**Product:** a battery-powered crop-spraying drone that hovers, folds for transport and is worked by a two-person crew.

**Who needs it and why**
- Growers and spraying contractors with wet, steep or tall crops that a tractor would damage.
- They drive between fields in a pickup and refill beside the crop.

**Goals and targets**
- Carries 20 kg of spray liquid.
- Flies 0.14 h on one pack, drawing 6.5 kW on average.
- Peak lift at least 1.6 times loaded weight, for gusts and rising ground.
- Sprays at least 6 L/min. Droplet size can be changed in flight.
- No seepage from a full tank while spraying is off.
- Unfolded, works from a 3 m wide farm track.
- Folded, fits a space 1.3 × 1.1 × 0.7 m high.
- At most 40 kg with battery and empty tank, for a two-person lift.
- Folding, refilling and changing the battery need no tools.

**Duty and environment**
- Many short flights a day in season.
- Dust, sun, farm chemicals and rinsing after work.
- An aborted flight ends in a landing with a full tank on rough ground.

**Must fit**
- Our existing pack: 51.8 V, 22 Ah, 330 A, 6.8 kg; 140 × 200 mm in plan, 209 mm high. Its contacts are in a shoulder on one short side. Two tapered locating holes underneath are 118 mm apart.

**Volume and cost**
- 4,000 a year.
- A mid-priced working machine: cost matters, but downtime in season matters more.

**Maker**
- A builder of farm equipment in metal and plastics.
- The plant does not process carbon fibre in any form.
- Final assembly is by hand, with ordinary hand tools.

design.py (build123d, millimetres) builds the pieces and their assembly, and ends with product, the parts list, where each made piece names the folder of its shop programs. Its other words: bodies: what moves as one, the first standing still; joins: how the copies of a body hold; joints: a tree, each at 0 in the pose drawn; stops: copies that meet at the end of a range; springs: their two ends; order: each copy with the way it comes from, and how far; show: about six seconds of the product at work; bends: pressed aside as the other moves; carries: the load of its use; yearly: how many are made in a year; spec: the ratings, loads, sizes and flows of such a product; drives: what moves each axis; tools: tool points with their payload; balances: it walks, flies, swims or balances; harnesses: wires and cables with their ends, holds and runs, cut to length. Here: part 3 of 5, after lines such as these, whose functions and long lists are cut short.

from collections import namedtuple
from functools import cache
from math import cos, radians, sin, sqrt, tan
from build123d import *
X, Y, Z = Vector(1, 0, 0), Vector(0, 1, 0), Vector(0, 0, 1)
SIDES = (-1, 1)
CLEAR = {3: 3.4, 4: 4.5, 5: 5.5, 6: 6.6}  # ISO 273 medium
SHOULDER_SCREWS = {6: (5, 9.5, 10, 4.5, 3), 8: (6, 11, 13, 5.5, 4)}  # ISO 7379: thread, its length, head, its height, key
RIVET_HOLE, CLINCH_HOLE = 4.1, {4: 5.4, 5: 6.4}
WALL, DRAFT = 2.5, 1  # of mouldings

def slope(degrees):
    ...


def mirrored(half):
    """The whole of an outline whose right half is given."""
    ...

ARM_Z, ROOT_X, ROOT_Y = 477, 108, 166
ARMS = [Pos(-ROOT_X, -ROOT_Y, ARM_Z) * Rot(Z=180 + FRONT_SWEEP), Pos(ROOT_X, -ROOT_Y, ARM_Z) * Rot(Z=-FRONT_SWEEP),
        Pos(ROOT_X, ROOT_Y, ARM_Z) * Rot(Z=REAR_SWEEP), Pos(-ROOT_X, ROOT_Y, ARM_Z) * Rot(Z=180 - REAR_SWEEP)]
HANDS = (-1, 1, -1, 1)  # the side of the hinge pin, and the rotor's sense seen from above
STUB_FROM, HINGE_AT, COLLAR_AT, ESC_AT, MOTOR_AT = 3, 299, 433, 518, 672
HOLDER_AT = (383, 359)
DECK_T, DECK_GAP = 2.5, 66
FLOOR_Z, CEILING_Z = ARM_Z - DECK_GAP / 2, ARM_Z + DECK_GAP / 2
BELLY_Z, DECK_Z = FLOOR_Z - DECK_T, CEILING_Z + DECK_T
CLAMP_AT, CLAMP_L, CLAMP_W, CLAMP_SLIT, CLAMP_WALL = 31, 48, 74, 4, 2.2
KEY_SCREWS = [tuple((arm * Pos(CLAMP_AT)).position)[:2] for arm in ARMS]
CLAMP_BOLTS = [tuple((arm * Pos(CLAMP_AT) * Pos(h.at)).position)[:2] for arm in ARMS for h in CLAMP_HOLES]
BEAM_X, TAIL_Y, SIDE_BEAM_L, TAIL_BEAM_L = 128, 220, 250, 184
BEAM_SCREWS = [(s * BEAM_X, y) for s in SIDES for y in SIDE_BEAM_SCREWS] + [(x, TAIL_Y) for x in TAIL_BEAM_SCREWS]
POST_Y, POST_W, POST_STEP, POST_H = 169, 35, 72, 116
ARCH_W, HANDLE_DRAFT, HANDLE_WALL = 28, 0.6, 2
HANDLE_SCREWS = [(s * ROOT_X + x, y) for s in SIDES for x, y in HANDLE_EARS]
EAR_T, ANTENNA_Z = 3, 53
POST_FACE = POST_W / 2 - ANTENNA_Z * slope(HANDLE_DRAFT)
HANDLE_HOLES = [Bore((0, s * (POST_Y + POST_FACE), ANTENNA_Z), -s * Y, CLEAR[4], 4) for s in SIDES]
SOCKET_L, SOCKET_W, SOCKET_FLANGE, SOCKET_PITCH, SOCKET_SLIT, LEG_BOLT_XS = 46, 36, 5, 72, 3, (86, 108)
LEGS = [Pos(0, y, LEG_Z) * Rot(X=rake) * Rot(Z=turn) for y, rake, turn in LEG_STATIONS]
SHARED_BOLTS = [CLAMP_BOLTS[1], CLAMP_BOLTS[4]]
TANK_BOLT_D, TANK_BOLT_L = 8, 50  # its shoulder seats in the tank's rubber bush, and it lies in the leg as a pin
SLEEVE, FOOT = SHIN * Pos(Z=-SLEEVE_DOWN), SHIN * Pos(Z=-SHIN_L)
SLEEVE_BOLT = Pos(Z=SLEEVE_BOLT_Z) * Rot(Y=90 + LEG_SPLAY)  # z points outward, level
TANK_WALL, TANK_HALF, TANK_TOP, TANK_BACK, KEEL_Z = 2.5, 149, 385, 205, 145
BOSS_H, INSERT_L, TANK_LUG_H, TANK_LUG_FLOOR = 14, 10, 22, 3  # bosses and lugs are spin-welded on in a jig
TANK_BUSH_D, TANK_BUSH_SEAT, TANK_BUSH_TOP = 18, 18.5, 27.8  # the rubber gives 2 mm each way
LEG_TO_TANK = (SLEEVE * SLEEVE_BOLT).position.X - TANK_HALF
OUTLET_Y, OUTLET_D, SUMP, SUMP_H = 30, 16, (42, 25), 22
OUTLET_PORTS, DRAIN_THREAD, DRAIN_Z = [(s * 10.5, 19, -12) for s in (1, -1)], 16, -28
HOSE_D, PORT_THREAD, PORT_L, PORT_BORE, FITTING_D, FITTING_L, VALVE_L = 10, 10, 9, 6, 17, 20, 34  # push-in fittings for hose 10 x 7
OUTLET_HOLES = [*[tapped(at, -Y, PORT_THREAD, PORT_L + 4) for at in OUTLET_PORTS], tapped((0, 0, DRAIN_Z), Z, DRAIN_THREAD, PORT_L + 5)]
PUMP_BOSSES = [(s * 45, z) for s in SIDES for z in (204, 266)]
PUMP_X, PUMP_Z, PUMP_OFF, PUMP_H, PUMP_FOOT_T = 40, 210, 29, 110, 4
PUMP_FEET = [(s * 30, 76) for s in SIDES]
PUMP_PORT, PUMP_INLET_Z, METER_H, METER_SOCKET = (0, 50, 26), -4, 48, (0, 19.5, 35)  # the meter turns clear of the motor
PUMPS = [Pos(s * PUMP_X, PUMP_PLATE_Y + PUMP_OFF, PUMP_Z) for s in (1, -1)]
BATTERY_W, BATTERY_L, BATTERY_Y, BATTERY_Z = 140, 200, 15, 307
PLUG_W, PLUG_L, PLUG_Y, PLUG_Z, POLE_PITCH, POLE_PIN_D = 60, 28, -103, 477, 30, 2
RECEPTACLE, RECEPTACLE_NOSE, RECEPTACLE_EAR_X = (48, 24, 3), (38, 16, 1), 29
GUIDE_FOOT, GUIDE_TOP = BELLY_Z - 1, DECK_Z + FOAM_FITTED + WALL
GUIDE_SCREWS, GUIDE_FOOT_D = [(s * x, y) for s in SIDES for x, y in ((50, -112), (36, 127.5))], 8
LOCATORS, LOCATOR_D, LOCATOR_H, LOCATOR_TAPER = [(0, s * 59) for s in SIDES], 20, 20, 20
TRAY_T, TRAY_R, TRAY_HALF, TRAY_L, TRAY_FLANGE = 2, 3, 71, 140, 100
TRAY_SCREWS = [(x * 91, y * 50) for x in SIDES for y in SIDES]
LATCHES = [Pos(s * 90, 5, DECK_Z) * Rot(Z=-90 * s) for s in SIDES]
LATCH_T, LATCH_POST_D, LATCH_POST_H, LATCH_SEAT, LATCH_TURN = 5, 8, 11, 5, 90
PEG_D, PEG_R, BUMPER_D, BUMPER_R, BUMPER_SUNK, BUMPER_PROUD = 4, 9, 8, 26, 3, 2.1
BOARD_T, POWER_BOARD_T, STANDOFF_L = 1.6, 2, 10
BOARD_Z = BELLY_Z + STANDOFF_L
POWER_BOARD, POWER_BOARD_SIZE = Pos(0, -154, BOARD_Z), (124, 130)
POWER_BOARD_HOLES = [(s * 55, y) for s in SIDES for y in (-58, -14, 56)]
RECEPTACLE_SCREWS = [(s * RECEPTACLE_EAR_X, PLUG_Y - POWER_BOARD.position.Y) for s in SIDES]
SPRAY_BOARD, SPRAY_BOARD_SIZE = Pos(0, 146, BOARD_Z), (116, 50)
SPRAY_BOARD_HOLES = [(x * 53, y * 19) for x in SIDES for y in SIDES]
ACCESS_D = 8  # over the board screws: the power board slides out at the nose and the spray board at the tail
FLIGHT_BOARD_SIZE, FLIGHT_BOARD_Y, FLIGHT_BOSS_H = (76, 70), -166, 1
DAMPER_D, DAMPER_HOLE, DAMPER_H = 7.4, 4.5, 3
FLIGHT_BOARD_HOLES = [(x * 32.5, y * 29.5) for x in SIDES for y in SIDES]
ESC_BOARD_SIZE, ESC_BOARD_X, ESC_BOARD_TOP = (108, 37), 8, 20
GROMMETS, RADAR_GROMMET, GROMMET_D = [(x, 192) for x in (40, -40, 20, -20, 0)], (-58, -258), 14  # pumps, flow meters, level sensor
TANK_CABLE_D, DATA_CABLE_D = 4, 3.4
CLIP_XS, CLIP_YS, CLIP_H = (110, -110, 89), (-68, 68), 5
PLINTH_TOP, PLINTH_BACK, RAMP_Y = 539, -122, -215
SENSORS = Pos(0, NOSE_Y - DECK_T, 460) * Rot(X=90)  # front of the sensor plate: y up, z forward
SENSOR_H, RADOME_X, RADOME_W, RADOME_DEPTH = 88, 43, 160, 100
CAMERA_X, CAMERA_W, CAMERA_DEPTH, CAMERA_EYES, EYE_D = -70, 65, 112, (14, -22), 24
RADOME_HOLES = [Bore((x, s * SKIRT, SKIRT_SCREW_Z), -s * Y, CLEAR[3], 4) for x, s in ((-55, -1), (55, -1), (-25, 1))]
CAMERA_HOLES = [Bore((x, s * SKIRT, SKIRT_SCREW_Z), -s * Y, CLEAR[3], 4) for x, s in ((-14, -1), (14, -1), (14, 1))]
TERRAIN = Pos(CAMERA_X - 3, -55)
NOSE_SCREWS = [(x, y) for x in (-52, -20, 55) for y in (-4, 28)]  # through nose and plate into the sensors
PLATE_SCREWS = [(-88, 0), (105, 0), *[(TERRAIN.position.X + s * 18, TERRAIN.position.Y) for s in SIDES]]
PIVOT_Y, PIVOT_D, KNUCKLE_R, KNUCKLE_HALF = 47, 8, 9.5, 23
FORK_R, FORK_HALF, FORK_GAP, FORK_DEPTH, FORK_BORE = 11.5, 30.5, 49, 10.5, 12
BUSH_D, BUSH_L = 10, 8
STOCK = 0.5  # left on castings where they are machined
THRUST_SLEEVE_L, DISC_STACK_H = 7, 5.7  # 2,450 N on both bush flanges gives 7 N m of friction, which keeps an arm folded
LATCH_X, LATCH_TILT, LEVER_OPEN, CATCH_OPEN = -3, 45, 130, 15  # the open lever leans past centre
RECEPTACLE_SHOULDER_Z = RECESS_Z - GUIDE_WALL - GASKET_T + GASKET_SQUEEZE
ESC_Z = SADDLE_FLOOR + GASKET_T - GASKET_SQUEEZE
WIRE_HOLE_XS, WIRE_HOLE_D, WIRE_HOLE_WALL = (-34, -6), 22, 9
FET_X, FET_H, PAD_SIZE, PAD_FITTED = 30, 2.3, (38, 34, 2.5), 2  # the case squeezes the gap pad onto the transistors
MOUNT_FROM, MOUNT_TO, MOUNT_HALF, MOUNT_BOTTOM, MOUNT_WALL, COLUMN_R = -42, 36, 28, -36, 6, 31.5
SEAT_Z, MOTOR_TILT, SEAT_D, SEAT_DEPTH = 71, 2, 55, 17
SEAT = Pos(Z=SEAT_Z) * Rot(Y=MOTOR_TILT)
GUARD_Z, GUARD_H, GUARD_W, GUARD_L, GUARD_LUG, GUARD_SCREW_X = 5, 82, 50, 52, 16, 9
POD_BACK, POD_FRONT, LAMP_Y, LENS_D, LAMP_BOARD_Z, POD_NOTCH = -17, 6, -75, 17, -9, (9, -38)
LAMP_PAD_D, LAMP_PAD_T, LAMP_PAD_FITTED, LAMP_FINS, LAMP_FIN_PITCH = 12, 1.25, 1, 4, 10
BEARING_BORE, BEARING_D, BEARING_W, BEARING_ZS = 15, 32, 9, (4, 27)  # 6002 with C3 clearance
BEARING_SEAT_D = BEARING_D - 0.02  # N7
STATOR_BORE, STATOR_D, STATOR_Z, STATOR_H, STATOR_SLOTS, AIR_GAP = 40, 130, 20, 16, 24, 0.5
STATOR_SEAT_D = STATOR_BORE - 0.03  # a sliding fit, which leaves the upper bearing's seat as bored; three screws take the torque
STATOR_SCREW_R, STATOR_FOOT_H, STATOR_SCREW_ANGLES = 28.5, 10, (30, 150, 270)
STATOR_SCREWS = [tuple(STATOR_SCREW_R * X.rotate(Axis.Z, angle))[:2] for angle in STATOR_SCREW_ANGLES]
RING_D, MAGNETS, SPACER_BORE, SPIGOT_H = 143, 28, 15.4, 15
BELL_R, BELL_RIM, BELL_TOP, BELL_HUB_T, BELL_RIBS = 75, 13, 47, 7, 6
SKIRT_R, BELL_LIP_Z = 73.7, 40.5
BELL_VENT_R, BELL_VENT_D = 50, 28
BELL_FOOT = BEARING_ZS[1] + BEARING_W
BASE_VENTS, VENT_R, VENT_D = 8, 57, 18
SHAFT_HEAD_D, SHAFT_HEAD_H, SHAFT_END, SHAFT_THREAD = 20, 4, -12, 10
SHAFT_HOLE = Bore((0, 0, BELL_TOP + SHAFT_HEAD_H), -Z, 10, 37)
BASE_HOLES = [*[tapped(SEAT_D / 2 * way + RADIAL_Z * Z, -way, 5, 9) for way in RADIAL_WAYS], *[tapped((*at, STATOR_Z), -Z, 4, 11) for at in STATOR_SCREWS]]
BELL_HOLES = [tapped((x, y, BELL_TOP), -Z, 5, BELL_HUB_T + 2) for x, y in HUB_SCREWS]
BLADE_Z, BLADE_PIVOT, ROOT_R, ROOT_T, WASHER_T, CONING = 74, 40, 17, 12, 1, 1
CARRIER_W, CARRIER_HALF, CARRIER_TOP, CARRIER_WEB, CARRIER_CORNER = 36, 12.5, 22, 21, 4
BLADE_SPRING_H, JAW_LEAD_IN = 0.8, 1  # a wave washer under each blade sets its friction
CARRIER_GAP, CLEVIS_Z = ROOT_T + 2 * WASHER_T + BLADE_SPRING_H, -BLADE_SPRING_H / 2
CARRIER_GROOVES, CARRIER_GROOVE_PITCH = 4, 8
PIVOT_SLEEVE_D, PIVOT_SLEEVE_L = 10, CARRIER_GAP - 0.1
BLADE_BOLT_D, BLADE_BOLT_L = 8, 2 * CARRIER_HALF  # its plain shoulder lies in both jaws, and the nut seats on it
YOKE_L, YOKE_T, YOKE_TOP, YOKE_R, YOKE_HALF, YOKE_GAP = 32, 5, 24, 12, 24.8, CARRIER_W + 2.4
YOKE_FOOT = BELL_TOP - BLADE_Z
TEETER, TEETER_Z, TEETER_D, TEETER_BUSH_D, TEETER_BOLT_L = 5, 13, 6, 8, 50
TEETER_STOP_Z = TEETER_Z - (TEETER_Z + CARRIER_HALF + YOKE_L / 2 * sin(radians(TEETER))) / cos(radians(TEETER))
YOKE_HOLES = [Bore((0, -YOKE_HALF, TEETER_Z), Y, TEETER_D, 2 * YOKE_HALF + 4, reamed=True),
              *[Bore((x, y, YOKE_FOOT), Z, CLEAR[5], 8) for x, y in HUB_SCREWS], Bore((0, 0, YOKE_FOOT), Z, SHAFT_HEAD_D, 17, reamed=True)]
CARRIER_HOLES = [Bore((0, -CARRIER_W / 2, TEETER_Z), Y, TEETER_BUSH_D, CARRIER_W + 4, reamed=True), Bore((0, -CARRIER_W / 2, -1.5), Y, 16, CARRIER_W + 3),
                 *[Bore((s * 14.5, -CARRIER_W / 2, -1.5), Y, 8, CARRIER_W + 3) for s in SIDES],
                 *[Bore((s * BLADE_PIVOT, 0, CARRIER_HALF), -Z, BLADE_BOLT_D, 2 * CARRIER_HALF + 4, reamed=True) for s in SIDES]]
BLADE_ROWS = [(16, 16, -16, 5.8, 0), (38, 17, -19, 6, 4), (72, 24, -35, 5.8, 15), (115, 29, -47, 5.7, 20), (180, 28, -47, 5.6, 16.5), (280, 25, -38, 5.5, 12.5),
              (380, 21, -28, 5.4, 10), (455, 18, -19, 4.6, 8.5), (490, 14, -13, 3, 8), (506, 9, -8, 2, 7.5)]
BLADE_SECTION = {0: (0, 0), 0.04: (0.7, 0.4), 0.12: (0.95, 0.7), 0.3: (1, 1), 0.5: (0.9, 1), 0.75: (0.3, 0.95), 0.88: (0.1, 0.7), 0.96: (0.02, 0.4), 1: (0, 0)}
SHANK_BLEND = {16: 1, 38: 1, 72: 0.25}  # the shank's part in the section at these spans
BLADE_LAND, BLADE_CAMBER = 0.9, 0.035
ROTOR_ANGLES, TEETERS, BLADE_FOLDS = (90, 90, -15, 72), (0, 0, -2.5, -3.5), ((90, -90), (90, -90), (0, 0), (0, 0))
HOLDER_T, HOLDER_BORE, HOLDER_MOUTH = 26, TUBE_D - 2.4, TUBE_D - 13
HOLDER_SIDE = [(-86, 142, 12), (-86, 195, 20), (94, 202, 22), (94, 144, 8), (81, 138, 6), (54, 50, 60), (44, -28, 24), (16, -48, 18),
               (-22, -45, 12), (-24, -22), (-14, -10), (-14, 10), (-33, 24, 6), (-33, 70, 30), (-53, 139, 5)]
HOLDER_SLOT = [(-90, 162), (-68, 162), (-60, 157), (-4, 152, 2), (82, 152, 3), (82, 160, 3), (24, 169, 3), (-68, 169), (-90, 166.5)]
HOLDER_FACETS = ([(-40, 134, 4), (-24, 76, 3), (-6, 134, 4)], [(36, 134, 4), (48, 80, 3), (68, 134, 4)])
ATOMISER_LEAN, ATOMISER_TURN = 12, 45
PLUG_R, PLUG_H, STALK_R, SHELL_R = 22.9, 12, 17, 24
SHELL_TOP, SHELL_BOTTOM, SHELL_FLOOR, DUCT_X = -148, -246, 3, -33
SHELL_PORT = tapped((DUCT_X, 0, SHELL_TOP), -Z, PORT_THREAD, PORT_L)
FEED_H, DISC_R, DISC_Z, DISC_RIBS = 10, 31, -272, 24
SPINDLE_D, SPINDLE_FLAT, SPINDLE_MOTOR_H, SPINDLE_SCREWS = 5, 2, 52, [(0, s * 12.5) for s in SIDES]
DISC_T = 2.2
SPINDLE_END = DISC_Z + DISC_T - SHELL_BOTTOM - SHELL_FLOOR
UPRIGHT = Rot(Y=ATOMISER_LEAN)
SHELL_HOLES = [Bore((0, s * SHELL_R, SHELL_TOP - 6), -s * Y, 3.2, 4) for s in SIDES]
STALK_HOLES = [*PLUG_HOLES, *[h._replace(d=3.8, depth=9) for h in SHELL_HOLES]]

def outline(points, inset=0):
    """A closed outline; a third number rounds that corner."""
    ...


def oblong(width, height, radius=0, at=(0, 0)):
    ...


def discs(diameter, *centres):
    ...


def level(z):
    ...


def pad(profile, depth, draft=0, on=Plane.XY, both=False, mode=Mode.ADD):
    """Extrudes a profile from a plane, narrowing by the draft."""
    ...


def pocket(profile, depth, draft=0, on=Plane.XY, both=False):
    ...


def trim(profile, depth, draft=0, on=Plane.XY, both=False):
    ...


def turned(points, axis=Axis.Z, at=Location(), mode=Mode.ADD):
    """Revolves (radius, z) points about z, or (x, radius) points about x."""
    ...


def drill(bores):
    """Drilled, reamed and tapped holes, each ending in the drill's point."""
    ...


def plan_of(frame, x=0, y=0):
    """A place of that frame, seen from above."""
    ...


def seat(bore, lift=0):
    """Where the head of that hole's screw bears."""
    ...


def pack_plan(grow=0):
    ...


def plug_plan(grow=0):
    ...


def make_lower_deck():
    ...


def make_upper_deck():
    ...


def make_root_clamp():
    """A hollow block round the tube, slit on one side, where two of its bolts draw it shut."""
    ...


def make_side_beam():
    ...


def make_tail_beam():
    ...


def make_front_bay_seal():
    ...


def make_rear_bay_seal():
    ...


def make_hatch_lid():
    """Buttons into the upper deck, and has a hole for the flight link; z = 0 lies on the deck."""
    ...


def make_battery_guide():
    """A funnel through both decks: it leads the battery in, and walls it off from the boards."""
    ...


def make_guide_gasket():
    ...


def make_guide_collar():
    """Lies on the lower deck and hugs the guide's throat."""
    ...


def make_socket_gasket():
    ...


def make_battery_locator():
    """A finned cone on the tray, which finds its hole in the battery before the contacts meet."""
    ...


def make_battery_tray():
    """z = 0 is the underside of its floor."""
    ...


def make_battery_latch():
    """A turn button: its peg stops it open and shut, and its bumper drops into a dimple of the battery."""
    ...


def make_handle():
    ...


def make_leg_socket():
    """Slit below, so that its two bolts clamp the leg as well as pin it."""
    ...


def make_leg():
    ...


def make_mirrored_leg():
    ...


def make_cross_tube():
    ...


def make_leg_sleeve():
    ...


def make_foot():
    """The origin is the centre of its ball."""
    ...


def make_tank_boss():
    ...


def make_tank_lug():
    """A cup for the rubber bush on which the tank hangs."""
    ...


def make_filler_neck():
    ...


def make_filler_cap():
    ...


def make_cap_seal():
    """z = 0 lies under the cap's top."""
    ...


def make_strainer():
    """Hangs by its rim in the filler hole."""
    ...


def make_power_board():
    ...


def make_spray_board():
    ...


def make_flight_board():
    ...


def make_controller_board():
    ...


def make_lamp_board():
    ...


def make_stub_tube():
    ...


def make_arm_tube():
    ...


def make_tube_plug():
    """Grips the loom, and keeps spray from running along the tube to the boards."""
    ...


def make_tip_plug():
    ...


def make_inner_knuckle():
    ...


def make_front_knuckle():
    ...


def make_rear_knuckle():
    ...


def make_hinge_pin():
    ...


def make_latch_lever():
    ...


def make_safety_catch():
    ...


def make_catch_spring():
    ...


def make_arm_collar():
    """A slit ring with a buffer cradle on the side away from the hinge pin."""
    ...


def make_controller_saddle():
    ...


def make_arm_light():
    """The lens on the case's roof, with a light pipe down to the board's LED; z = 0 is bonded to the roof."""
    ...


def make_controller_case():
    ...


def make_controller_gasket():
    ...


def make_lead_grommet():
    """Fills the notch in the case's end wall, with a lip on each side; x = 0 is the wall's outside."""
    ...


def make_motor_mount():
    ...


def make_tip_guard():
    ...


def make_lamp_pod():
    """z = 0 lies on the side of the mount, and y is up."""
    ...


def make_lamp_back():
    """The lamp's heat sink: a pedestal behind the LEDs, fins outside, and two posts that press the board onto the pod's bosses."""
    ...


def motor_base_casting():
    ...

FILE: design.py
def make_motor_base():
    r, seat_r, stator_r = SEAT_D / 2 - 0.02, BEARING_SEAT_D / 2, STATOR_SEAT_D / 2
    lower, upper = BEARING_ZS
    with BuildPart() as base:
        add(motor_base_casting())
        turned([(r - 0.5, -SPIGOT_H), (r, 0.5 - SPIGOT_H), (r, 0), (36, 0), (36, -SPIGOT_H)], mode=Mode.SUBTRACT)
        turned([(stator_r, STATOR_Z), (stator_r, BELL_FOOT - 0.5), (stator_r - 0.5, BELL_FOOT), (34, BELL_FOOT), (34, STATOR_Z)], mode=Mode.SUBTRACT)
        turned([(0, lower), (seat_r + 0.4, lower), (seat_r, lower + 0.4), (seat_r, lower + BEARING_W), (0, lower + BEARING_W)], mode=Mode.SUBTRACT)
        turned([(0, upper), (seat_r, upper), (seat_r, BELL_FOOT - 0.4), (seat_r + 0.4, BELL_FOOT), (0, BELL_FOOT)], mode=Mode.SUBTRACT)
        drill(BASE_HOLES)
    return base.part


@cache
def motor_bell_casting():
    ring_r, ring_top, hub = RING_D / 2, STATOR_Z + STATOR_H + 1, BELL_TOP - BELL_HUB_T
    with BuildPart() as casting:
        turned([(6.7, BELL_TOP), (30, BELL_TOP), (BELL_R - 0.1, BELL_TOP - 2.5, 1.5), (BELL_R, BELL_LIP_Z), (SKIRT_R + 0.3, BELL_LIP_Z), (SKIRT_R, BELL_RIM),
                (ring_r - 0.3, BELL_RIM), (ring_r - 0.8, ring_top - STOCK), (ring_r - 1.2, ring_top - STOCK), (ring_r - 1.4, BELL_TOP - 4.7, 1),
                (30, BELL_TOP - 2.6), (21.5, BELL_TOP - 2.6, 1), (21, hub), (10.2, hub), (10, BELL_FOOT - STOCK), (7.2, BELL_FOOT - STOCK)])
        with PolarLocations(45.5, BELL_RIBS):
            pad(oblong(51, 2.6), -3.9, 5, level(BELL_TOP - 2.5))  # fan ribs
        with PolarLocations(BELL_VENT_R, BELL_RIBS, 180 / BELL_RIBS):
            pocket(discs(BELL_VENT_D), -BELL_HUB_T, 3, level(BELL_TOP))
    return casting.part


def make_motor_bell():
    # With its shaft and magnets it is balanced to G 6.3 by putty between the fan ribs
    ring_r, ring_top = RING_D / 2 + 0.03, STATOR_Z + STATOR_H + 1
    with BuildPart() as bell:
        add(motor_bell_casting())
        turned([(60, BELL_RIM), (ring_r + 0.5, BELL_RIM), (ring_r, BELL_RIM + 0.5), (ring_r, ring_top), (60, ring_top)], mode=Mode.SUBTRACT)
        pocket(discs(24), -1, on=level(BELL_FOOT))
        pocket(discs(BEARING_BORE), BELL_TOP)
        drill(BELL_HOLES)
    return bell.part


def shaft_profile():
    """From the threaded end to the head: thread, relief, sliding seat for the bearings, press seat for the bell. The nut clamps all against the head."""
    thread, r, head, shoulder = SHAFT_THREAD / 2, BEARING_BORE / 2, SHAFT_HEAD_D / 2, BEARING_ZS[0] + 1.5
    return [(thread - 1, SHAFT_END), (thread, SHAFT_END + 1), (thread, shoulder - 3), (3.9, shoulder - 3), (3.9, shoulder), (r - 0.5, shoulder), (r - 0.005, shoulder + 0.5),
            (r - 0.005, BELL_FOOT), (r + 0.01, BELL_FOOT + 1), (r + 0.01, BELL_TOP), (head - 0.02, BELL_TOP), (head - 0.02, BELL_TOP + SHAFT_HEAD_H)]


def make_motor_shaft():
    with BuildPart() as shaft:
        turned([(0, SHAFT_END), *shaft_profile(), (0, BELL_TOP + SHAFT_HEAD_H)])
        chamfer(shaft.edges().sort_by(Axis.Z)[-1], 0.5)
        drill([SHAFT_HOLE])
    return shaft.part


def make_bearing_spacer():
    return ring(SPACER_BORE, 19, BEARING_ZS[1] - BEARING_ZS[0] - BEARING_W)


def yoke_section():
    inside, floor = YOKE_GAP / 2, YOKE_FOOT + YOKE_T
    return outline(mirrored([(YOKE_HALF, YOKE_FOOT, 1), (YOKE_HALF, YOKE_TOP, 0.8), (inside, YOKE_TOP, 0.8), (inside, floor, 1), (4, floor, 1), (4, TEETER_STOP_Z, 0.8)]))


def make_hub_yoke():
    with BuildPart() as yoke:
        extrude(Plane.YZ * yoke_section(), YOKE_L / 2, both=True)
        trim(outline(mirrored([(YOKE_L / 2, YOKE_FOOT), (YOKE_L / 2, YOKE_TOP, YOKE_R)])), YOKE_HALF + 1, on=Plane.XZ, both=True)
        drill(YOKE_HOLES)
    return yoke.part


@cache
def blade_carrier_forging():
    with BuildPart() as forging:
        pad(oblong(2 * (BLADE_PIVOT + ROOT_R), CARRIER_W + 4, 14), CARRIER_HALF, 4, both=True)
        fillet(forging.faces().filter_by(Axis.Z).edges(), 1.5)
        pad(oblong(34, CARRIER_W + 2, 3), CARRIER_TOP - CARRIER_HALF + 2, 4, level(CARRIER_HALF - 2))
        with GridLocations(0, CARRIER_GROOVE_PITCH, 1, CARRIER_GROOVES):
            pocket(oblong(27, 4.5, 2), -1.5, 20, level(CARRIER_TOP))
    return forging.part


def clevis():
    """The slot for a blade, seen from the side, with a lead-in at its mouth."""
    half, mouth = CARRIER_GAP / 2, BLADE_PIVOT + ROOT_R
    upper = [(CARRIER_WEB, half, CARRIER_CORNER), (mouth - 3 * JAW_LEAD_IN, half), (mouth, half + JAW_LEAD_IN)]
    return [(x, CLEVIS_Z + s * z, *r) for s in (1, -1) for x, z, *r in upper[::s]]


def make_blade_carrier():
    with BuildPart() as carrier:
        add(blade_carrier_forging())
        trim(oblong(200, CARRIER_W), 30, both=True)
        for s in SIDES:
            pocket(outline([(s * x, *rest) for x, *rest in clevis()]), CARRIER_W, on=Plane.XZ, both=True)
        drill(CARRIER_HOLES)
    return carrier.part


def blade_line(row, hand, side):
    """Points from leading to trailing edge: on the back (side 1), the camber line (0) or the face (-1)."""
    span, lead, trail, thickness, pitch = row
    points = []
    for f, (aerofoil, shank) in BLADE_SECTION.items():
        y, share = lead + f * (trail - lead), aerofoil + (shank - aerofoil) * SHANK_BLEND.get(span, 0)
        middle = span * slope(CONING) + y * slope(pitch) + 4 * f * (1 - f) * BLADE_CAMBER * (lead - trail) * min(pitch / 6, 1)
        half = (BLADE_LAND + (thickness - BLADE_LAND) * share) / 2
        points.append((span, hand * y, middle + side * half))
    return points


def blade(hand):
    """The origin is its pivot; hand 1 turns anticlockwise seen from above."""
    sections = []
    for row in BLADE_ROWS:
        back, face = blade_line(row, hand, 1), blade_line(row, hand, -1)
        with BuildLine() as aerofoil:
            Spline(back)
            Line(back[-1], face[-1])
            Spline(face[::-1])
            Line(face[0], back[0])
        sections.append(Face(aerofoil.wire()))
    with BuildPart() as moulding:
        loft(sections)
        pad(outline([(-ROOT_R, -ROOT_R, 16.9), (22, -ROOT_R, 10), (33, -10, 4), (33, 10, 4), (22, ROOT_R, 10), (-ROOT_R, ROOT_R, 16.9)]), ROOT_T / 2, 2, both=True)
        for s in SIDES:
            with PolarLocations(11.8, 10):
                pocket(discs(5.6), -s * 4.3, 3, level(s * ROOT_T / 2))  # putty in these pockets matches the blades of a pair
            pocket(oblong(14, 4, 1.5, (23.5, 0)), -s * 4.3, 3, level(s * ROOT_T / 2))
            with GridLocations(0, 14, 1, 2):
                pocket(oblong(16, 4, 1.5, (22.5, 0)), -s * 4.3, 3, level(s * ROOT_T / 2))
            with GridLocations(0, 25, 1, 2):
                pocket(oblong(15, 3.4, 1.5, (16, 0)), -s * 4.3, 3, level(s * ROOT_T / 2))
        pocket(discs(PIVOT_SLEEVE_D + 0.25), ROOT_T, both=True)
    return moulding.part


def make_blade_ccw():
    return blade(1)


def make_blade_cw():
    return blade(-1)


def make_blade_holder():
    """Hooks onto the tube from behind, and takes both folded blades in its slot; y is up."""
    with BuildPart() as holder:
        pad(outline(HOLDER_SIDE), HOLDER_T / 2, 5, both=True)
        pocket(discs(HOLDER_BORE), HOLDER_T, both=True)
        pocket(oblong(50, HOLDER_MOUTH, at=(-25, 0)), HOLDER_T, both=True)
        pocket(outline(HOLDER_SLOT), HOLDER_T, both=True)
        for s, facet in [(s, facet) for s in SIDES for facet in HOLDER_FACETS]:
            pocket(outline(facet), -s * 5, 20, level(s * HOLDER_T / 2))
    return holder.part


# Atomisers

def stalk_bore():
    return [(0, SHELL_TOP - 12), (17.3, SHELL_TOP - 12), (16.9, SHELL_TOP + 6), (STALK_R - WALL, SHELL_TOP + 20), (STALK_R - WALL - 1.3, 6), (0, 6)]


def plug_hollow():
    with BuildPart() as hollow:
        pad(discs(2 * PLUG_R - 7.5, (PLUG_H / 2 * slope(ATOMISER_LEAN), 0)), -2 * PLUG_H, DRAFT, level(PLUG_H + 6))
        trim(discs(4 * PLUG_R), 2 * PLUG_H, on=Plane(UPRIGHT))
    return hollow.part


@cache
def atomiser_stalk_moulding():
    with BuildPart() as stalk:
        turned([(0, SHELL_TOP - 12), (SHELL_R - WALL - 0.4, SHELL_TOP - 12), (SHELL_R - WALL - 0.2, SHELL_TOP), (SHELL_R, SHELL_TOP), (SHELL_R - 0.5, SHELL_TOP + 2),
                (20.5, SHELL_TOP + 7, 8), (STALK_R, SHELL_TOP + 21, 20), (STALK_R - 1.3, 3), (0, 3)])
        turned([(0, -4.4), (MOUNT_HALF - 1, -2.6), (MOUNT_HALF - 1, -0.3), (PLUG_R + 0.25, 0), (PLUG_R, PLUG_H), (0, PLUG_H)], at=UPRIGHT)
        add(plug_hollow(), mode=Mode.SUBTRACT)
        turned(stalk_bore(), mode=Mode.SUBTRACT)
    return stalk.part


def make_atomiser_stalk():
    with BuildPart() as stalk:
        add(atomiser_stalk_moulding())
        drill(STALK_HOLES)
    return stalk.part


def keyhole(inset):
    """The atomiser's section: the motor's bay with the liquid's duct beside it."""
    with BuildSketch() as section:
        Circle(SHELL_R - inset)
        add(oblong(28 - 2 * inset, 16.6 - 2 * inset, 7 - inset, (DUCT_X + 5.7, 0)))
    return section.sketch


def shell_relief():
    """Cores out the roof of the duct between the port and the motor's bay."""
    return oblong(2.4, 11, 1, (-SHELL_R - 0.8, 0))


@cache
def atomiser_shell_moulding():
    length, floor = SHELL_TOP - SHELL_BOTTOM, SHELL_BOTTOM + SHELL_FLOOR
    with BuildPart() as shell:
        pad(keyhole(0), -length, 0.55, level(SHELL_TOP))
        pad(discs(12), -13, 3, level(SHELL_BOTTOM))  # isolating tube round the spindle
        pocket(discs(2 * (SHELL_R - WALL)), floor - SHELL_TOP, 0.55, level(SHELL_TOP))
        pocket(oblong(15.4, 10.8, 4.5, (DUCT_X + 2.3, 0)), length - PORT_L - 1, 0.55, level(SHELL_BOTTOM))
        pocket(discs(PORT_THREAD - 2, (DUCT_X, 0)), -PORT_L - 1, DRAFT, level(SHELL_TOP))
        pocket(shell_relief(), 1.5 - PORT_L, DRAFT, level(SHELL_TOP))
        pocket(discs(SPINDLE_D + 1.6), -17, 0.55, level(floor))
        pocket(discs(8.8), -2, on=level(floor))  # shaft seal 5 x 9 x 2
        pocket(discs(CLEAR[3], *SPINDLE_SCREWS), SHELL_FLOOR, on=level(SHELL_BOTTOM))
        drill(SHELL_HOLES)
    return shell.part


def make_atomiser_shell():
    with BuildPart() as shell:
        add(atomiser_shell_moulding())
        drill([SHELL_PORT])
    return shell.part


def make_feed_cap():
    """Leads the liquid from the duct round the isolating tube onto the disc; z = 0 is welded to the shell."""
    with BuildPart() as cap:
        pad(keyhole(1), -FEED_H, 4)
        pad(discs(22), -4, 3, level(-FEED_H))
        pocket(keyhole(3), 2 - FEED_H, 4)
        pocket(discs(18), -7, 2, level(3 - FEED_H))
    return cap.part


def spindle_section(play=0):
    with BuildSketch() as section:
        Circle(SPINDLE_D / 2 + play)
        add(oblong(2, SPINDLE_D, at=(SPINDLE_FLAT + play + 1, 0)), mode=Mode.SUBTRACT)
    return section.sketch


def make_spray_disc():
    with BuildPart() as disc:
        turned([(0, 0), (14, 0), (DISC_R, 3), (DISC_R - 0.1, 5), (13.6, DISC_T), (5, DISC_T), (4.7, 11), (0, 11)])
        with PolarLocations(25, DISC_RIBS):
            pad(oblong(10.6, 1.5), 4, 2, level(3.05))
        pocket(spindle_section(0.12), DISC_T - 11, 0.6, level(11))
        pocket(discs(3.2), 3)
    return disc.part


# Standard parts

def ring(bore, outside, height):
    with BuildPart() as part:
        turned([(bore / 2, 0), (outside / 2, 0), (outside / 2, height), (bore / 2, height)])
    return part.part


def hexagon(flats):
    with BuildSketch() as sketch:
        RegularPolygon(flats / 2, 6, major_radius=False)
    return sketch.sketch

@cache
def button_screw(d, length):
    """ISO 7380."""
    head, high, key = {3: (5.7, 1.65, 2), 4: (7.6, 2.2, 2.5), 5: (9.5, 2.75, 3), 6: (10.5, 3.3, 4)}[d]
    with BuildPart() as screw:
        turned([(0, -length), (0.4 * d, -length), (d / 2, 0.1 * d - length), (d / 2, 0), (head / 2, 0), (head / 2, 0.15 * high), (0.42 * head, 0.55 * high), (0.22 * head, high), (0, high)])
        pocket(hexagon(key), -0.6 * high, on=level(high))
    return screw.part


@cache
def cap_screw(d, length):
    """ISO 4762."""
    head, key = {5: (8.5, 4), 6: (10, 5)}[d]
    with BuildPart() as screw:
        turned([(0, -length), (0.4 * d, -length), (d / 2, 0.1 * d - length), (d / 2, 0), (head / 2, 0), (head / 2, 0.9 * d), (0.45 * head, d), (0, d)])
        pocket(hexagon(key), -0.55 * d, on=level(d))
    return screw.part


@cache
def shoulder_screw(d, length):
    """ISO 7379."""
    size, threaded, head, high, key = SHOULDER_SCREWS[d]
    tip, shank = -length - threaded, d / 2 - 0.015
    with BuildPart() as screw:
        turned([(0, tip), (0.4 * size, tip), (size / 2, tip + 0.1 * size), (size / 2, -length), (shank, -length), (shank, 0), (head / 2, 0), (head / 2, high - 0.5), (head / 2 - 0.5, high), (0, high)])
        pocket(hexagon(key), -0.6 * high, on=level(high))
    return screw.part


@cache
def tapping_screw(d, length):
    head, high = 5.5, 2.4
    with BuildPart() as screw:
        turned([(0, -length), (0.1 * d, -length), (d / 2, 0.8 * d - length), (d / 2, 0), (head / 2, 0), (head / 2, 0.58 * high), (0.33 * head, high), (0, high)])
        with PolarLocations(0, 2, angular_range=180):
            pocket(oblong(d, 0.25 * d), -high / 2, on=level(high))
    return screw.part


@cache
def locknut(d):
    """ISO 7040."""
    flats, body, high = {4: (7, 3.2, 5), 5: (8, 4.7, 6.2), 6: (10, 5.2, 7), 8: (13, 6.8, 9.2), 10: (16, 8.4, 11.4)}[d]
    with BuildPart() as nut:
        pad(hexagon(flats), body)
        pad(discs(0.94 * flats), high - body, 18, level(body))
        pocket(discs(d), high)
    return nut.part


@cache
def blind_rivet(grip):
    """ISO 15983, 4 mm, as set."""
    with BuildPart() as rivet:
        turned([(0.9, -grip - 2), (2.2, -grip - 2), (2.8, -grip - 0.8), (2.6, -grip - 0.2), (2, -grip), (2, 0), (4, 0), (3.2, 0.9), (0.9, 1.3)])
    return rivet.part


def make_hinge_spring():
    """Six disc springs DIN 2093 A 16, nested in threes, as fitted."""
    inside, outside, three, middle = 4.1, 8, 2.7, DISC_STACK_H / 2
    with BuildPart() as stack:
        turned([(inside, 0), (outside, middle - three), (outside, middle + three), (inside, DISC_STACK_H), (inside, DISC_STACK_H - three), (outside - 0.5, middle), (inside, three)])
    return stack.part


def flanged_bush(bore, outside, flange, thickness=1):
    """ISO 3547."""
    with BuildPart() as bush:
        turned([(bore / 2 + 0.015, thickness), (flange / 2, thickness), (flange / 2, 0), (outside / 2 + 0.02, 0), (outside / 2 + 0.02, 1 - BUSH_L), (bore / 2 + 0.015, 1 - BUSH_L)])
    return bush.part


def make_hinge_bush():
    return flanged_bush(PIVOT_D, BUSH_D, 15)


def make_friction_bush():
    return flanged_bush(PIVOT_D, BUSH_D, 15, FORK_GAP / 2 - KNUCKLE_HALF)


def make_teeter_bush():
    return flanged_bush(TEETER_D, TEETER_BUSH_D, 12)


def rubber_grommet(hole, wall, bore, lip):
    """z = 0 is the far face of the wall."""
    r = hole / 2
    with BuildPart() as grommet:
        turned([(bore / 2, -2), (r - 0.3, -2), (r + 0.9, -0.5), (r + 0.9, 0), (r, 0), (r, wall), (r + lip, wall), (r + lip, wall + 2, 1), (bore / 2, wall + 2)])
    return grommet.part


def make_deck_grommet():
    return rubber_grommet(GROMMET_D, DECK_T, TANK_CABLE_D, 2)


def make_radar_grommet():
    return rubber_grommet(GROMMET_D, DECK_T, DATA_CABLE_D, 2)


def make_board_damper():
    """z = 0 stands on the boss."""
    with BuildPart() as damper:
        add(ring(2.9, DAMPER_D, 2 * DAMPER_H + BOARD_T))
        add(Pos(Z=DAMPER_H) * ring(DAMPER_HOLE, DAMPER_D, BOARD_T), mode=Mode.SUBTRACT)
    return damper.part


def make_latch_bumper():
    with BuildPart() as bumper:
        turned([(0, BUMPER_SUNK), (BUMPER_D / 2, BUMPER_SUNK), (BUMPER_D / 2, -0.6), (1.5, -BUMPER_PROUD), (0, -BUMPER_PROUD)])
    return bumper.part


def make_saddle_grommet():
    return rubber_grommet(WIRE_HOLE_D, WIRE_HOLE_WALL, WIRE_HOLE_D - 4, 2)


def make_motor_grommet():
    return rubber_grommet(VENT_D, 3, VENT_D - 4, 1.5)


def make_deck_plug():
    return rubber_grommet(ACCESS_D, DECK_T, 0, 2)


def make_tie_mount():
    with BuildPart() as mount:
        pad(oblong(19, 19, 2), 1.5)
        pad(oblong(6, 9, 1), CLIP_H)
        pocket(oblong(8, 5), 2, on=level(1.5))
    return mount.part


@cache
def clinch_nut(d):
    body = {4: 7.9, 5: 8.7}[d]
    with BuildPart() as nut:
        turned([(d / 2, -0.9), (CLINCH_HOLE[d] / 2, -0.9), (CLINCH_HOLE[d] / 2, 0), (body / 2, 0), (body / 2, 2), (d / 2, 2)])
    return nut.part


def push_in_fitting(length):
    """z = 0 seals on the port's face, and the hose enters at the far end."""
    bore, stud, body = PORT_BORE / 2, PORT_THREAD / 2, FITTING_D / 2
    with BuildPart() as fitting:
        turned([(0, 1 - PORT_L), (stud - 0.8, 1 - PORT_L), (stud, 2 - PORT_L), (stud, 0), (6.5, 0), (6.5, 5), (body, 6), (body, length - 3, 1), (6.5, length - 3), (6.5, length - 1.5),
                (body - 0.5, length - 1.5), (body - 0.5, length), (0, length)])
        pad(hexagon(14), 5)
        pocket(discs(2 * bore), length, both=True)
    return fitting.part


def make_hose_fitting():
    return push_in_fitting(FITTING_L)


def make_drip_valve():
    """A spring holds its diaphragm shut against the tank's head, and the pump opens it."""
    with BuildPart() as valve:
        add(push_in_fitting(VALVE_L))
        add(Pos(Z=VALVE_L / 2) * ring(FITTING_D - 2, FITTING_D, 1.5), mode=Mode.SUBTRACT)
    return valve.part


def make_drain_plug():
    r = DRAIN_THREAD / 2
    with BuildPart() as plug:
        turned([(0, 1 - PORT_L), (r - 1, 1 - PORT_L), (r, 2 - PORT_L), (r, 0), (r + 4, 0), (r + 4, 3, 1), (0, 3)])
        pad(oblong(2 * r + 6, 4, 1.5), 9)
    return plug.part


# Bought units

def make_stator():
    r = STATOR_D / 2
    with BuildPart() as stator:
        turned([(STATOR_BORE / 2, 0), (24, 0), (24, 6), (44, 6), (44, 0), (49, 0), (49, STATOR_H), (44, STATOR_H), (44, 10), (24, 10), (24, STATOR_H - 1), (STATOR_BORE / 2, STATOR_H - 1)])
        with PolarLocations(56, STATOR_SLOTS):
            pad(oblong(12, 12, 2), STATOR_H + 6, on=level(-3))  # coils
            pad(oblong(20, 9), STATOR_H)  # teeth
        trim(discs(2 * r), 30, both=True)
        with PolarLocations(34, 6):
            pocket(discs(16), STATOR_H)
        pad(discs(10, *STATOR_SCREWS), STATOR_FOOT_H)
        pocket(discs(CLEAR[4], *STATOR_SCREWS), STATOR_FOOT_H)
    return stator.part


def make_magnet_ring():
    inside = STATOR_D / 2 + AIR_GAP
    with BuildPart() as rotor:
        add(ring(RING_D - 6, RING_D, STATOR_H + 2))
        with PolarLocations(inside + 1.75, MAGNETS):
            pad(oblong(3.5, 12), STATOR_H + 2)
    return rotor.part


def make_atomiser_motor():
    with BuildPart() as motor:
        pad(discs(36), SPINDLE_MOTOR_H)
        pocket(discs(SPINDLE_D + 0.06), 30)
        pocket(discs(3, *SPINDLE_SCREWS), 7)
        pocket(oblong(10, 6), -7, on=level(SPINDLE_MOTOR_H))  # JST XH, 3 pins
    return motor.part


def make_atomiser_spindle():
    end = SPINDLE_END
    with BuildPart() as spindle:
        pad(spindle_section(), 10, on=level(end))
        pad(discs(SPINDLE_D), 20 - end, on=level(end + 10))
        pocket(discs(3), 8, on=level(end))
    return spindle.part


def make_pump():
    """Upright, with its inlet below and its outlet behind; z = 0 is the underside of its head."""
    with BuildPart() as pump:
        turned([(0, PUMP_INLET_Z), (9, PUMP_INLET_Z), (9, 0), (25, 0, 3), (25, 32), (22, 34), (22, PUMP_H, 3), (0, PUMP_H)])
        pad(oblong(22, 46, 10, (0, PUMP_PORT[1] - 12)), PUMP_PORT[2] - 4, on=level(4))
        foot = Plane.XZ.offset(PUMP_OFF)
        pad(oblong(72, 16, 4, (0, PUMP_FEET[0][1])), -PUMP_FOOT_T, on=foot)
        pad(oblong(24, 16, at=(0, PUMP_FEET[0][1])), -14, on=foot)
        pocket(discs(CLEAR[4], *PUMP_FEET), -PUMP_FOOT_T, on=foot)
        turned([(0, PUMP_INLET_Z), (PORT_THREAD / 2, PUMP_INLET_Z), (PORT_THREAD / 2, 6), (18, 6), (18, 24), (4.03, 24), (4.03, 60), (0, 60)], mode=Mode.SUBTRACT)
        pocket(discs(13.16, PUMP_PORT[:2]), -17, on=level(PUMP_PORT[2]))  # G1/4
        pocket(discs(PORT_BORE, (0, 12)), -PUMP_PORT[1], on=Plane.XZ)
        pocket(discs(11.2), -7, on=level(PUMP_H))
        pad(discs(8), -7, on=level(PUMP_H))  # M8 socket, 4 pins
    return pump.part


def make_pump_impeller():
    with BuildPart() as impeller:
        pad(discs(8), 52, on=level(8))
        with PolarLocations(10, 6):
            pad(oblong(15, 2), 15, on=level(8))
    return impeller.part


def make_flow_meter():
    with BuildPart() as meter:
        turned([(0, -9), (6.58, -9), (6.58, 0), (11, 0), (13, 8), (13, 38), (9, METER_H), (0, METER_H)])
        pad(oblong(16, 19.5, 6, (0, 17)), -24, on=level(METER_SOCKET[2]))
        pocket(discs(PORT_BORE), METER_H, both=True)
        pocket(discs(PORT_THREAD), -PORT_L, on=level(METER_H))
        pocket(discs(11.2, METER_SOCKET[:2]), -7, on=level(METER_SOCKET[2]))
        pad(discs(8, METER_SOCKET[:2]), -7, on=level(METER_SOCKET[2]))  # M8 socket, 3 pins
    return meter.part


def make_level_sensor():
    with BuildPart() as sensor:
        pad(oblong(16, 50, 3), 3)
        pad(oblong(24, 50, 5), 14, 8, level(3))
    return sensor.part


def make_tank_bush():
    """z = 0 is the tank's wall; its collar is the buffer between lug and leg."""
    r, bore = TANK_BUSH_D / 2, TANK_BOLT_D / 2 + 0.1
    with BuildPart() as bush:
        turned([(3, TANK_LUG_FLOOR), (r - 1, TANK_LUG_FLOOR), (r, TANK_LUG_FLOOR + 2), (r, TANK_LUG_H), (r + 2, TANK_LUG_H), (r + 1, TANK_BUSH_TOP - 2), (r - 1.5, TANK_BUSH_TOP),
                (bore + 1.5, TANK_BUSH_TOP), (bore, TANK_BUSH_TOP - 3), (bore, TANK_BUSH_SEAT), (3, TANK_BUSH_SEAT)])
    return bush.part


def make_vent_valve():
    with BuildPart() as valve:
        turned([(1, -3), (2.6, -3), (3.8, -0.6), (3.8, 0), (3.15, 0), (3.15, 3), (8, 3), (7, 5), (1, 5.5)])
    return valve.part


def make_breather():
    with BuildPart() as breather:
        turned([(1.5, -6), (2.6, -6), (2.95, -5), (2.95, 0), (5, 0), (5, 7, 1.5), (0, 7), (0, 4), (1.5, 4)])
    return breather.part


def socket_blades(end_play=0):
    with BuildSketch() as blades:
        with GridLocations(POLE_PITCH, 0, 2, 1):
            Rectangle(3, 14 + end_play)
    return blades.sketch


def make_battery():
    """z = 0 stands in the tray."""
    high = GUIDE_TOP - BATTERY_Z
    with BuildPart() as battery:
        pad(pack_plan(), high)
        chamfer(battery.edges().group_by(Axis.Z)[0], 4)
        pad(plug_plan(), PLUG_Z - GUIDE_TOP, on=level(high))
        pocket(oblong(100, 80, 10, (0, BATTERY_Y)), -28, on=level(high))
        pad(oblong(104, 18, at=(0, BATTERY_Y)), -9, on=level(high))  # handle
        pocket(discs(16, (40, 83)), -1.5, on=level(high))  # switch
        pocket(discs(BUMPER_D + 1, *[plan_of(latch, y=-BUMPER_R) for latch in LATCHES]), -0.6, 60, level(high))
        pocket(discs(LOCATOR_D + 0.2, *LOCATORS), LOCATOR_H + 1, LOCATOR_TAPER)
        pocket(socket_blades(1.5), 16, on=Plane(Pos(0, PLUG_Y, PLUG_Z - BATTERY_Z)))
    return battery.part


def make_battery_socket():
    """Its ears are screwed through the board to the lower deck."""
    foot = BOARD_Z + POWER_BOARD_T
    high = PLUG_Z - 0.5 - foot
    with BuildPart() as socket:
        pad(oblong(*RECEPTACLE), RECEPTACLE_SHOULDER_Z - foot)
        pad(oblong(2 * RECEPTACLE_EAR_X + 8, 9, 3), EAR_T)
        pad(oblong(*RECEPTACLE_NOSE), high)
        pad(socket_blades(), 15, on=level(high))
        pocket(discs(3.2, *[(s * RECEPTACLE_EAR_X, 0) for s in SIDES]), EAR_T)
    return socket.part


def sensor_chassis(width, centre_x, bores):
    """The base of a sensor: it fills the mouth of its cover, and is tapped for the cover and the plate."""
    pad(oblong(width - 2 * WALL - 0.1, SENSOR_H - 2 * WALL - 0.1, 9), 16, DRAFT)
    pocket(discs(4, *sensor_screws(width, centre_x)), 9)
    drill([b._replace(d=3, depth=10) for b in bores])


def sensor_screws(width, centre_x):
    return [(x - centre_x, y) for x, y in NOSE_SCREWS + PLATE_SCREWS[:2] if abs(x - centre_x) < width / 2]


def make_obstacle_radar():
    with BuildPart() as radar:
        sensor_chassis(RADOME_W, RADOME_X, RADOME_HOLES)
        pad(oblong(130, 24, 4), 20, on=level(16))
        pad(discs(64, (0, 57)), 62, on=Plane.YZ, both=True)
    return radar.part


def make_camera():
    with BuildPart() as camera:
        sensor_chassis(CAMERA_W, CAMERA_X, CAMERA_HOLES)
        pad(oblong(36, 68, 6, (0, -3)), CAMERA_DEPTH - 28, on=level(16))
        turned([(0, -12), (EYE_D / 2 - 0.3, -12), (EYE_D / 2 - 0.3, 0.5), (9, 0.5), (7, -2), (0, -0.5)], at=Pos(0, CAMERA_EYES[1], CAMERA_DEPTH))
    return camera.part


def make_searchlight():
    with BuildPart() as light:
        turned([(0, -12), (EYE_D / 2 - 0.3, -12), (EYE_D / 2 - 0.3, -1), (6, 1, 8), (0, 1)])
    return light.part


def make_terrain_radar():
    with BuildPart() as radar:
        pad(oblong(54, 17, 4, (0, -1)), 20)
        pad(oblong(54, 21, 5), 86, on=level(20))
        pocket(discs(4, *[(x - TERRAIN.position.X, 0) for x, _ in PLATE_SCREWS[2:]]), 9)
    return radar.part


def post_antenna(radius):
    """The origin is on its axis, level with its screw."""
    with BuildPart() as antenna:
        turned([(0, -10), (radius, -10), (radius, 54, 5), (0, 54)])
        pad(discs(9), POST_FACE - HANDLE_WALL - 0.03, on=Plane.XZ)
        pocket(discs(4), 12, on=Plane.XZ.offset(5))
    return antenna.part


def make_antenna():
    return post_antenna(11)


def make_radio_aerial():
    return post_antenna(6.5)


def make_lamp_lens():
    with BuildPart() as lens:
        turned([(0, -4.7), (LENS_D / 2 + 1.5, -4.7), (LENS_D / 2 + 1.5, -3.5), (LENS_D / 2 - 0.15, -3.5), (LENS_D / 2 - 0.15, -1), (4, 1.5, 6), (0, 1.5)])
    return lens.part


def make_thermal_pad():
    with BuildPart() as filler:
        pad(oblong(*PAD_SIZE[:2]), PAD_SIZE[2])
    return filler.part


# Where the sub-assemblies stand

def handed(frames, axis):
    """Turns the frames of the left-handed arms half round."""
    return [frame * Rot(*(axis * 180 * (hand < 0))) for frame, hand in zip(frames, HANDS)]


OVER = Rot(X=180)
CLAMPS = [arm * Pos(CLAMP_AT) for arm in ARMS]
HINGES = [arm * Pos(HINGE_AT) for arm in ARMS]
KNUCKLES = handed(HINGES, X)
PIVOTS = [hinge * Pos(Y=hand * PIVOT_Y) for hinge, hand in zip(HINGES, HANDS)]
THRUST_FACES = [pivot * OVER * Pos(Z=KNUCKLE_HALF + 1) for pivot in PIVOTS]
LEVERS = [frame * Rot(X=LATCH_TILT) for frame in handed([hinge * Pos(LATCH_X) for hinge in HINGES], Z)]
COLLARS = handed([arm * Pos(COLLAR_AT) for arm in ARMS], Z)
SADDLES = [arm * Pos(ESC_AT) for arm in ARMS]
CASES = [saddle * Pos(Z=ESC_Z) for saddle in SADDLES]
ESC_BOARDS = [case * Pos(ESC_BOARD_X, 0, ESC_BOARD_TOP - BOARD_T) for case in CASES]
MOUNTS = [arm * Pos(MOTOR_AT) for arm in ARMS]
GUARDS = [mount * Pos(MOUNT_TO, 0, GUARD_Z) for mount in MOUNTS]
FLANKS = [frame * Pos(Y=-MOUNT_HALF) * Rot(X=90) for frame in handed(MOUNTS, Z)]
PODS = FLANKS[:2]
MOTORS = [mount * SEAT for mount in MOUNTS]
ROTORS = [motor * Rot(Z=angle) for motor, angle in zip(MOTORS, ROTOR_ANGLES)]
HUBS = [rotor * Pos(Z=BLADE_Z) for rotor in ROTORS]
CARRIERS = [hub * Pos(Z=TEETER_Z) * Rot(Y=angle) * Pos(Z=-TEETER_Z) for hub, angle in zip(HUBS, TEETERS)]
BLADES = [[hub * Rot(Z=180 * k) * Pos(BLADE_PIVOT) * Rot(Z=fold) for k, fold in enumerate(folds)] for hub, folds in zip(CARRIERS, BLADE_FOLDS)]
BLADE_ROOTS = [root for pair in BLADES for root in pair]
HOLDERS = [frame * Plane.YZ.location for frame in handed([arm * Pos(at) for arm, at in zip(ARMS, HOLDER_AT)], Z)]
ATOMISERS = [mount * Pos(Z=MOUNT_BOTTOM) * Rot(Z=hand * ATOMISER_TURN) * Rot(Y=-ATOMISER_LEAN) for mount, hand in zip(MOUNTS[2:], HANDS[2:])]
SPINDLES = [atomiser * Pos(Z=SHELL_BOTTOM + SHELL_FLOOR) for atomiser in ATOMISERS]
OUTLET = Pos(0, OUTLET_Y, KEEL_Z)
PORTS = [(OUTLET * seat(port), pump * Pos(Z=PUMP_INLET_Z) * OVER, pump * Pos(PUMP_PORT) * Pos(Z=METER_H), atomiser * seat(SHELL_PORT))
         for port, pump, atomiser in zip(OUTLET_HOLES, PUMPS, ATOMISERS)]  # outlet, pump, meter, atomiser
HANDLES = [Pos(s * ROOT_X, 0, DECK_Z) for s in SIDES]
TANK_BOLTS = [leg * SLEEVE * SLEEVE_BOLT for leg in LEGS]
TANK_LUGS = [bolt * Pos(Z=-LEG_TO_TANK) for bolt in TANK_BOLTS]
TANK_BOSSES = [Pos(x, TANK_BACK, z) * Rot(X=-90) for x, z in PUMP_BOSSES]
FLIGHT_BOARD = Pos(0, FLIGHT_BOARD_Y, PLINTH_TOP + FLIGHT_BOSS_H + DAMPER_H)
RADOME, CAMERA = SENSORS * Pos(RADOME_X), SENSORS * Pos(CAMERA_X)

if __name__ == "__main__":
    clamp, side_beam, handle, antenna = make_root_clamp(), make_side_beam(), make_handle(), make_antenna()
    socket, leg_tube, sleeve, foot = make_leg_socket(), make_leg(), make_leg_sleeve(), make_foot()
    lug, boss = make_tank_lug(), make_tank_boss()
    neck, cap, seal, strainer, vent = make_filler_neck(), make_filler_cap(), make_cap_seal(), make_strainer(), make_vent_valve()
    pump, impeller, meter, grommet, tie_mount = make_pump(), make_pump_impeller(), make_flow_meter(), make_deck_grommet(), make_tie_mount()
    tube_plug, tip_plug, cross_tube, deck_plug = make_tube_plug(), make_tip_plug(), make_cross_tube(), make_deck_plug()
    fitting, drip_valve, tank_bush, mirrored_leg = make_hose_fitting(), make_drip_valve(), make_tank_bush(), make_mirrored_leg()
    front_seal, rear_seal, aerial, damper = make_front_bay_seal(), make_rear_bay_seal(), make_radio_aerial(), make_board_damper()
    battery_latch, bumper, locator, lamp_pad = make_battery_latch(), make_latch_bumper(), make_battery_locator(), ring(0, LAMP_PAD_D, -LAMP_PAD_T)
    latch_post, latch_washer, post_washer = ring(5.2, LATCH_POST_D, LATCH_POST_H), ring(8.4, 14, LATCH_POST_H - LATCH_SEAT - LATCH_T), ring(5.3, 15, 1)
    front_knuckle, rear_knuckle, teeter_bush = make_front_knuckle(), make_rear_knuckle(), make_teeter_bush()
    saddle_grommet, motor_grommet = make_saddle_grommet(), make_motor_grommet()
    stub, arm_tube, inner, pin, hinge_spring = make_stub_tube(), make_arm_tube(), make_inner_knuckle(), make_hinge_pin(), make_hinge_spring()
    friction_bush, arm_light, breather = make_friction_bush(), make_arm_light(), make_breather()
    bush, lever, catch, spring, collar = make_hinge_bush(), make_latch_lever(), make_safety_catch(), make_catch_spring(), make_arm_collar()
    saddle, case, gasket, esc_board = make_controller_saddle(), make_controller_case(), make_controller_gasket(), make_controller_board()
    lead_grommet, thermal_pad, mount, guard, holder = make_lead_grommet(), make_thermal_pad(), make_motor_mount(), make_tip_guard(), make_blade_holder()
    pod, pod_back, lens, lamp_board = make_lamp_pod(), make_lamp_back(), make_lamp_lens(), make_lamp_board()
    base, bell, shaft, spacer, stator, magnets = make_motor_base(), make_motor_bell(), make_motor_shaft(), make_bearing_spacer(), make_stator(), make_magnet_ring()
    yoke, carrier, blade_ccw, blade_cw = make_hub_yoke(), make_blade_carrier(), make_blade_ccw(), make_blade_cw()
    stalk, shell, feed_cap, disc = make_atomiser_stalk(), make_atomiser_shell(), make_feed_cap(), make_spray_disc()
    spindle_motor, spindle = make_atomiser_motor(), make_atomiser_spindle()
    inner_ring, outer_ring = ring(BEARING_BORE, 20.4, BEARING_W), ring(20.5, BEARING_D, BEARING_W)
    standoff, insert, shaft_seal = ring(3, 4.2, STANDOFF_L), ring(6, 7, -INSERT_L), ring(SPINDLE_D, 9, -2)
    shaft_washer, blade_washer, pivot_sleeve = ring(10.5, 20, BEARING_ZS[0]), ring(10.3, 30, WASHER_T), ring(BLADE_BOLT_D, PIVOT_SLEEVE_D, PIVOT_SLEEVE_L)
    thrust_sleeve, blade_spring = ring(PIVOT_D, FORK_BORE - 0.03, THRUST_SLEEVE_L), ring(10.3, 21, BLADE_SPRING_H)
    stalk_insert, sealing_washer = ring(3, 4, -4), ring(3.2, 7, 0.5)
    lever_pin, catch_pin = ring(0, 4, 24), ring(0, 3, 24)
    assembly = Compound(children=[
        Pos(Z=BELLY_Z) * make_lower_deck(),  # Lower deck-1
        Pos(Z=CEILING_Z) * make_upper_deck(),  # Upper deck-1
        *[at * clamp for at in CLAMPS],  # Root clamp
        *[Pos(*at, DECK_Z) * button_screw(5, 16) for at in KEY_SCREWS],  # Key screw
        *[Pos(*at, BELLY_Z) * OVER * button_screw(5, 12) for at in KEY_SCREWS],  # Clamp screw
        *[at * front_seal for at in (ARMS[0] * OVER, ARMS[1])],  # Front bay seal
        *[at * rear_seal for at in (ARMS[3] * OVER, ARMS[2])],  # Rear bay seal
        Pos(Z=DECK_Z) * make_hatch_lid(),  # Hatch lid-1
        *[Pos(*at, DECK_Z) * cap_screw(6, 80) for at in CLAMP_BOLTS if at not in SHARED_BOLTS],  # Clamp bolt
        *[Pos(*at, DECK_Z) * cap_screw(6, 85) for at in SHARED_BOLTS],  # Long clamp bolt
        *[Pos(*at, BELLY_Z - SOCKET_FLANGE * (at in SHARED_BOLTS)) * OVER * locknut(6) for at in CLAMP_BOLTS],  # Clamp nut
        *[Pos(s * BEAM_X, 0, ARM_Z) * Rot(Z=-90 * s) * side_beam for s in SIDES],  # Side beam
        Pos(0, TAIL_Y, ARM_Z) * make_tail_beam(),  # Tail beam-1
        *[Pos(*at, BELLY_Z) * OVER * button_screw(4, 8) for at in BEAM_SCREWS],  # Lower beam screw
        *[Pos(*at, DECK_Z) * button_screw(4, 8) for at in BEAM_SCREWS if at not in HANDLE_SCREWS],  # Upper beam screw
        *[at * handle for at in HANDLES],  # Handle
        *[Pos(*at, DECK_Z + EAR_T) * button_screw(4, 10) for at in HANDLE_SCREWS],  # Handle screw
        *[at * Pos(0, -POST_Y, ANTENNA_Z) * antenna for at in HANDLES],  # Antenna
        *[at * Pos(0, POST_Y, ANTENNA_Z) * Rot(Z=180) * aerial for at in HANDLES],  # Radio aerial
        *[at * seat(hole) * button_screw(4, 10) for at in HANDLES for hole in HANDLE_HOLES],  # Antenna screw
        Pos(Z=BATTERY_Z - TRAY_T) * make_battery_tray(),  # Battery tray-1
        *[Pos(*at, BELLY_Z - TRAY_T) * OVER * button_screw(4, 8) for at in TRAY_SCREWS],  # Tray screw
        *[Pos(*at, FLOOR_Z) * clinch_nut(4) for at in TRAY_SCREWS],  # Tray nut
        *[Pos(*at, BATTERY_Z) * locator for at in LOCATORS],  # Battery locator
        *[Pos(*at, BATTERY_Z - TRAY_T) * OVER * tapping_screw(2.9, 9.5) for at in LOCATORS],  # Locator screw
        Location() * make_battery_guide(),  # Battery guide-1
        Pos(Z=DECK_Z) * make_guide_gasket(),  # Guide gasket-1
        Pos(Z=FLOOR_Z) * make_guide_collar(),  # Guide collar-1
        *[Pos(*at, GUIDE_TOP) * button_screw(4, 10) for at in GUIDE_SCREWS],  # Guide screw
        Pos(Z=BATTERY_Z) * make_battery(),  # Battery-1
        Pos(0, PLUG_Y, BOARD_Z + POWER_BOARD_T) * make_battery_socket(),  # Battery socket-1
        *[POWER_BOARD * Pos(*at, POWER_BOARD_T + EAR_T) * button_screw(3, 12) for at in RECEPTACLE_SCREWS],  # Battery socket screw
        Pos(0, PLUG_Y, RECEPTACLE_SHOULDER_Z) * make_socket_gasket(),  # Socket gasket-1
        *[at * Pos(Z=LATCH_SEAT) * battery_latch for at in LATCHES],  # Battery latch
        *[at * Pos(0, -BUMPER_R, LATCH_SEAT) * bumper for at in LATCHES],  # Latch bumper
        *[at * latch_post for at in LATCHES],  # Latch post
        *[at * Pos(Z=LATCH_SEAT + LATCH_T) * latch_washer for at in LATCHES],  # Latch washer
        *[at * Pos(Z=LATCH_POST_H) * post_washer for at in LATCHES],  # Post washer
        *[at * Pos(Z=LATCH_POST_H + 1) * button_screw(5, 20) for at in LATCHES],  # Latch screw
        *[at * Pos(Z=-DECK_T) * OVER * clinch_nut(5) for at in LATCHES],  # Latch nut
        POWER_BOARD * make_power_board(),  # Power board-1
        SPRAY_BOARD * make_spray_board(),  # Spray board-1
        FLIGHT_BOARD * make_flight_board(),  # Flight board-1
        *[POWER_BOARD * Pos(*at, -STANDOFF_L) * standoff for at in POWER_BOARD_HOLES + RECEPTACLE_SCREWS],  # Standoff
        *[SPRAY_BOARD * Pos(*at, -STANDOFF_L) * standoff for at in SPRAY_BOARD_HOLES],  # Standoff
        *[POWER_BOARD * Pos(*at, POWER_BOARD_T) * button_screw(3, 8) for at in POWER_BOARD_HOLES],  # Board screw
        *[SPRAY_BOARD * Pos(*at, BOARD_T) * button_screw(3, 8) for at in SPRAY_BOARD_HOLES],  # Board screw
        *[FLIGHT_BOARD * Pos(*at, -DAMPER_H) * damper for at in FLIGHT_BOARD_HOLES],  # Board damper
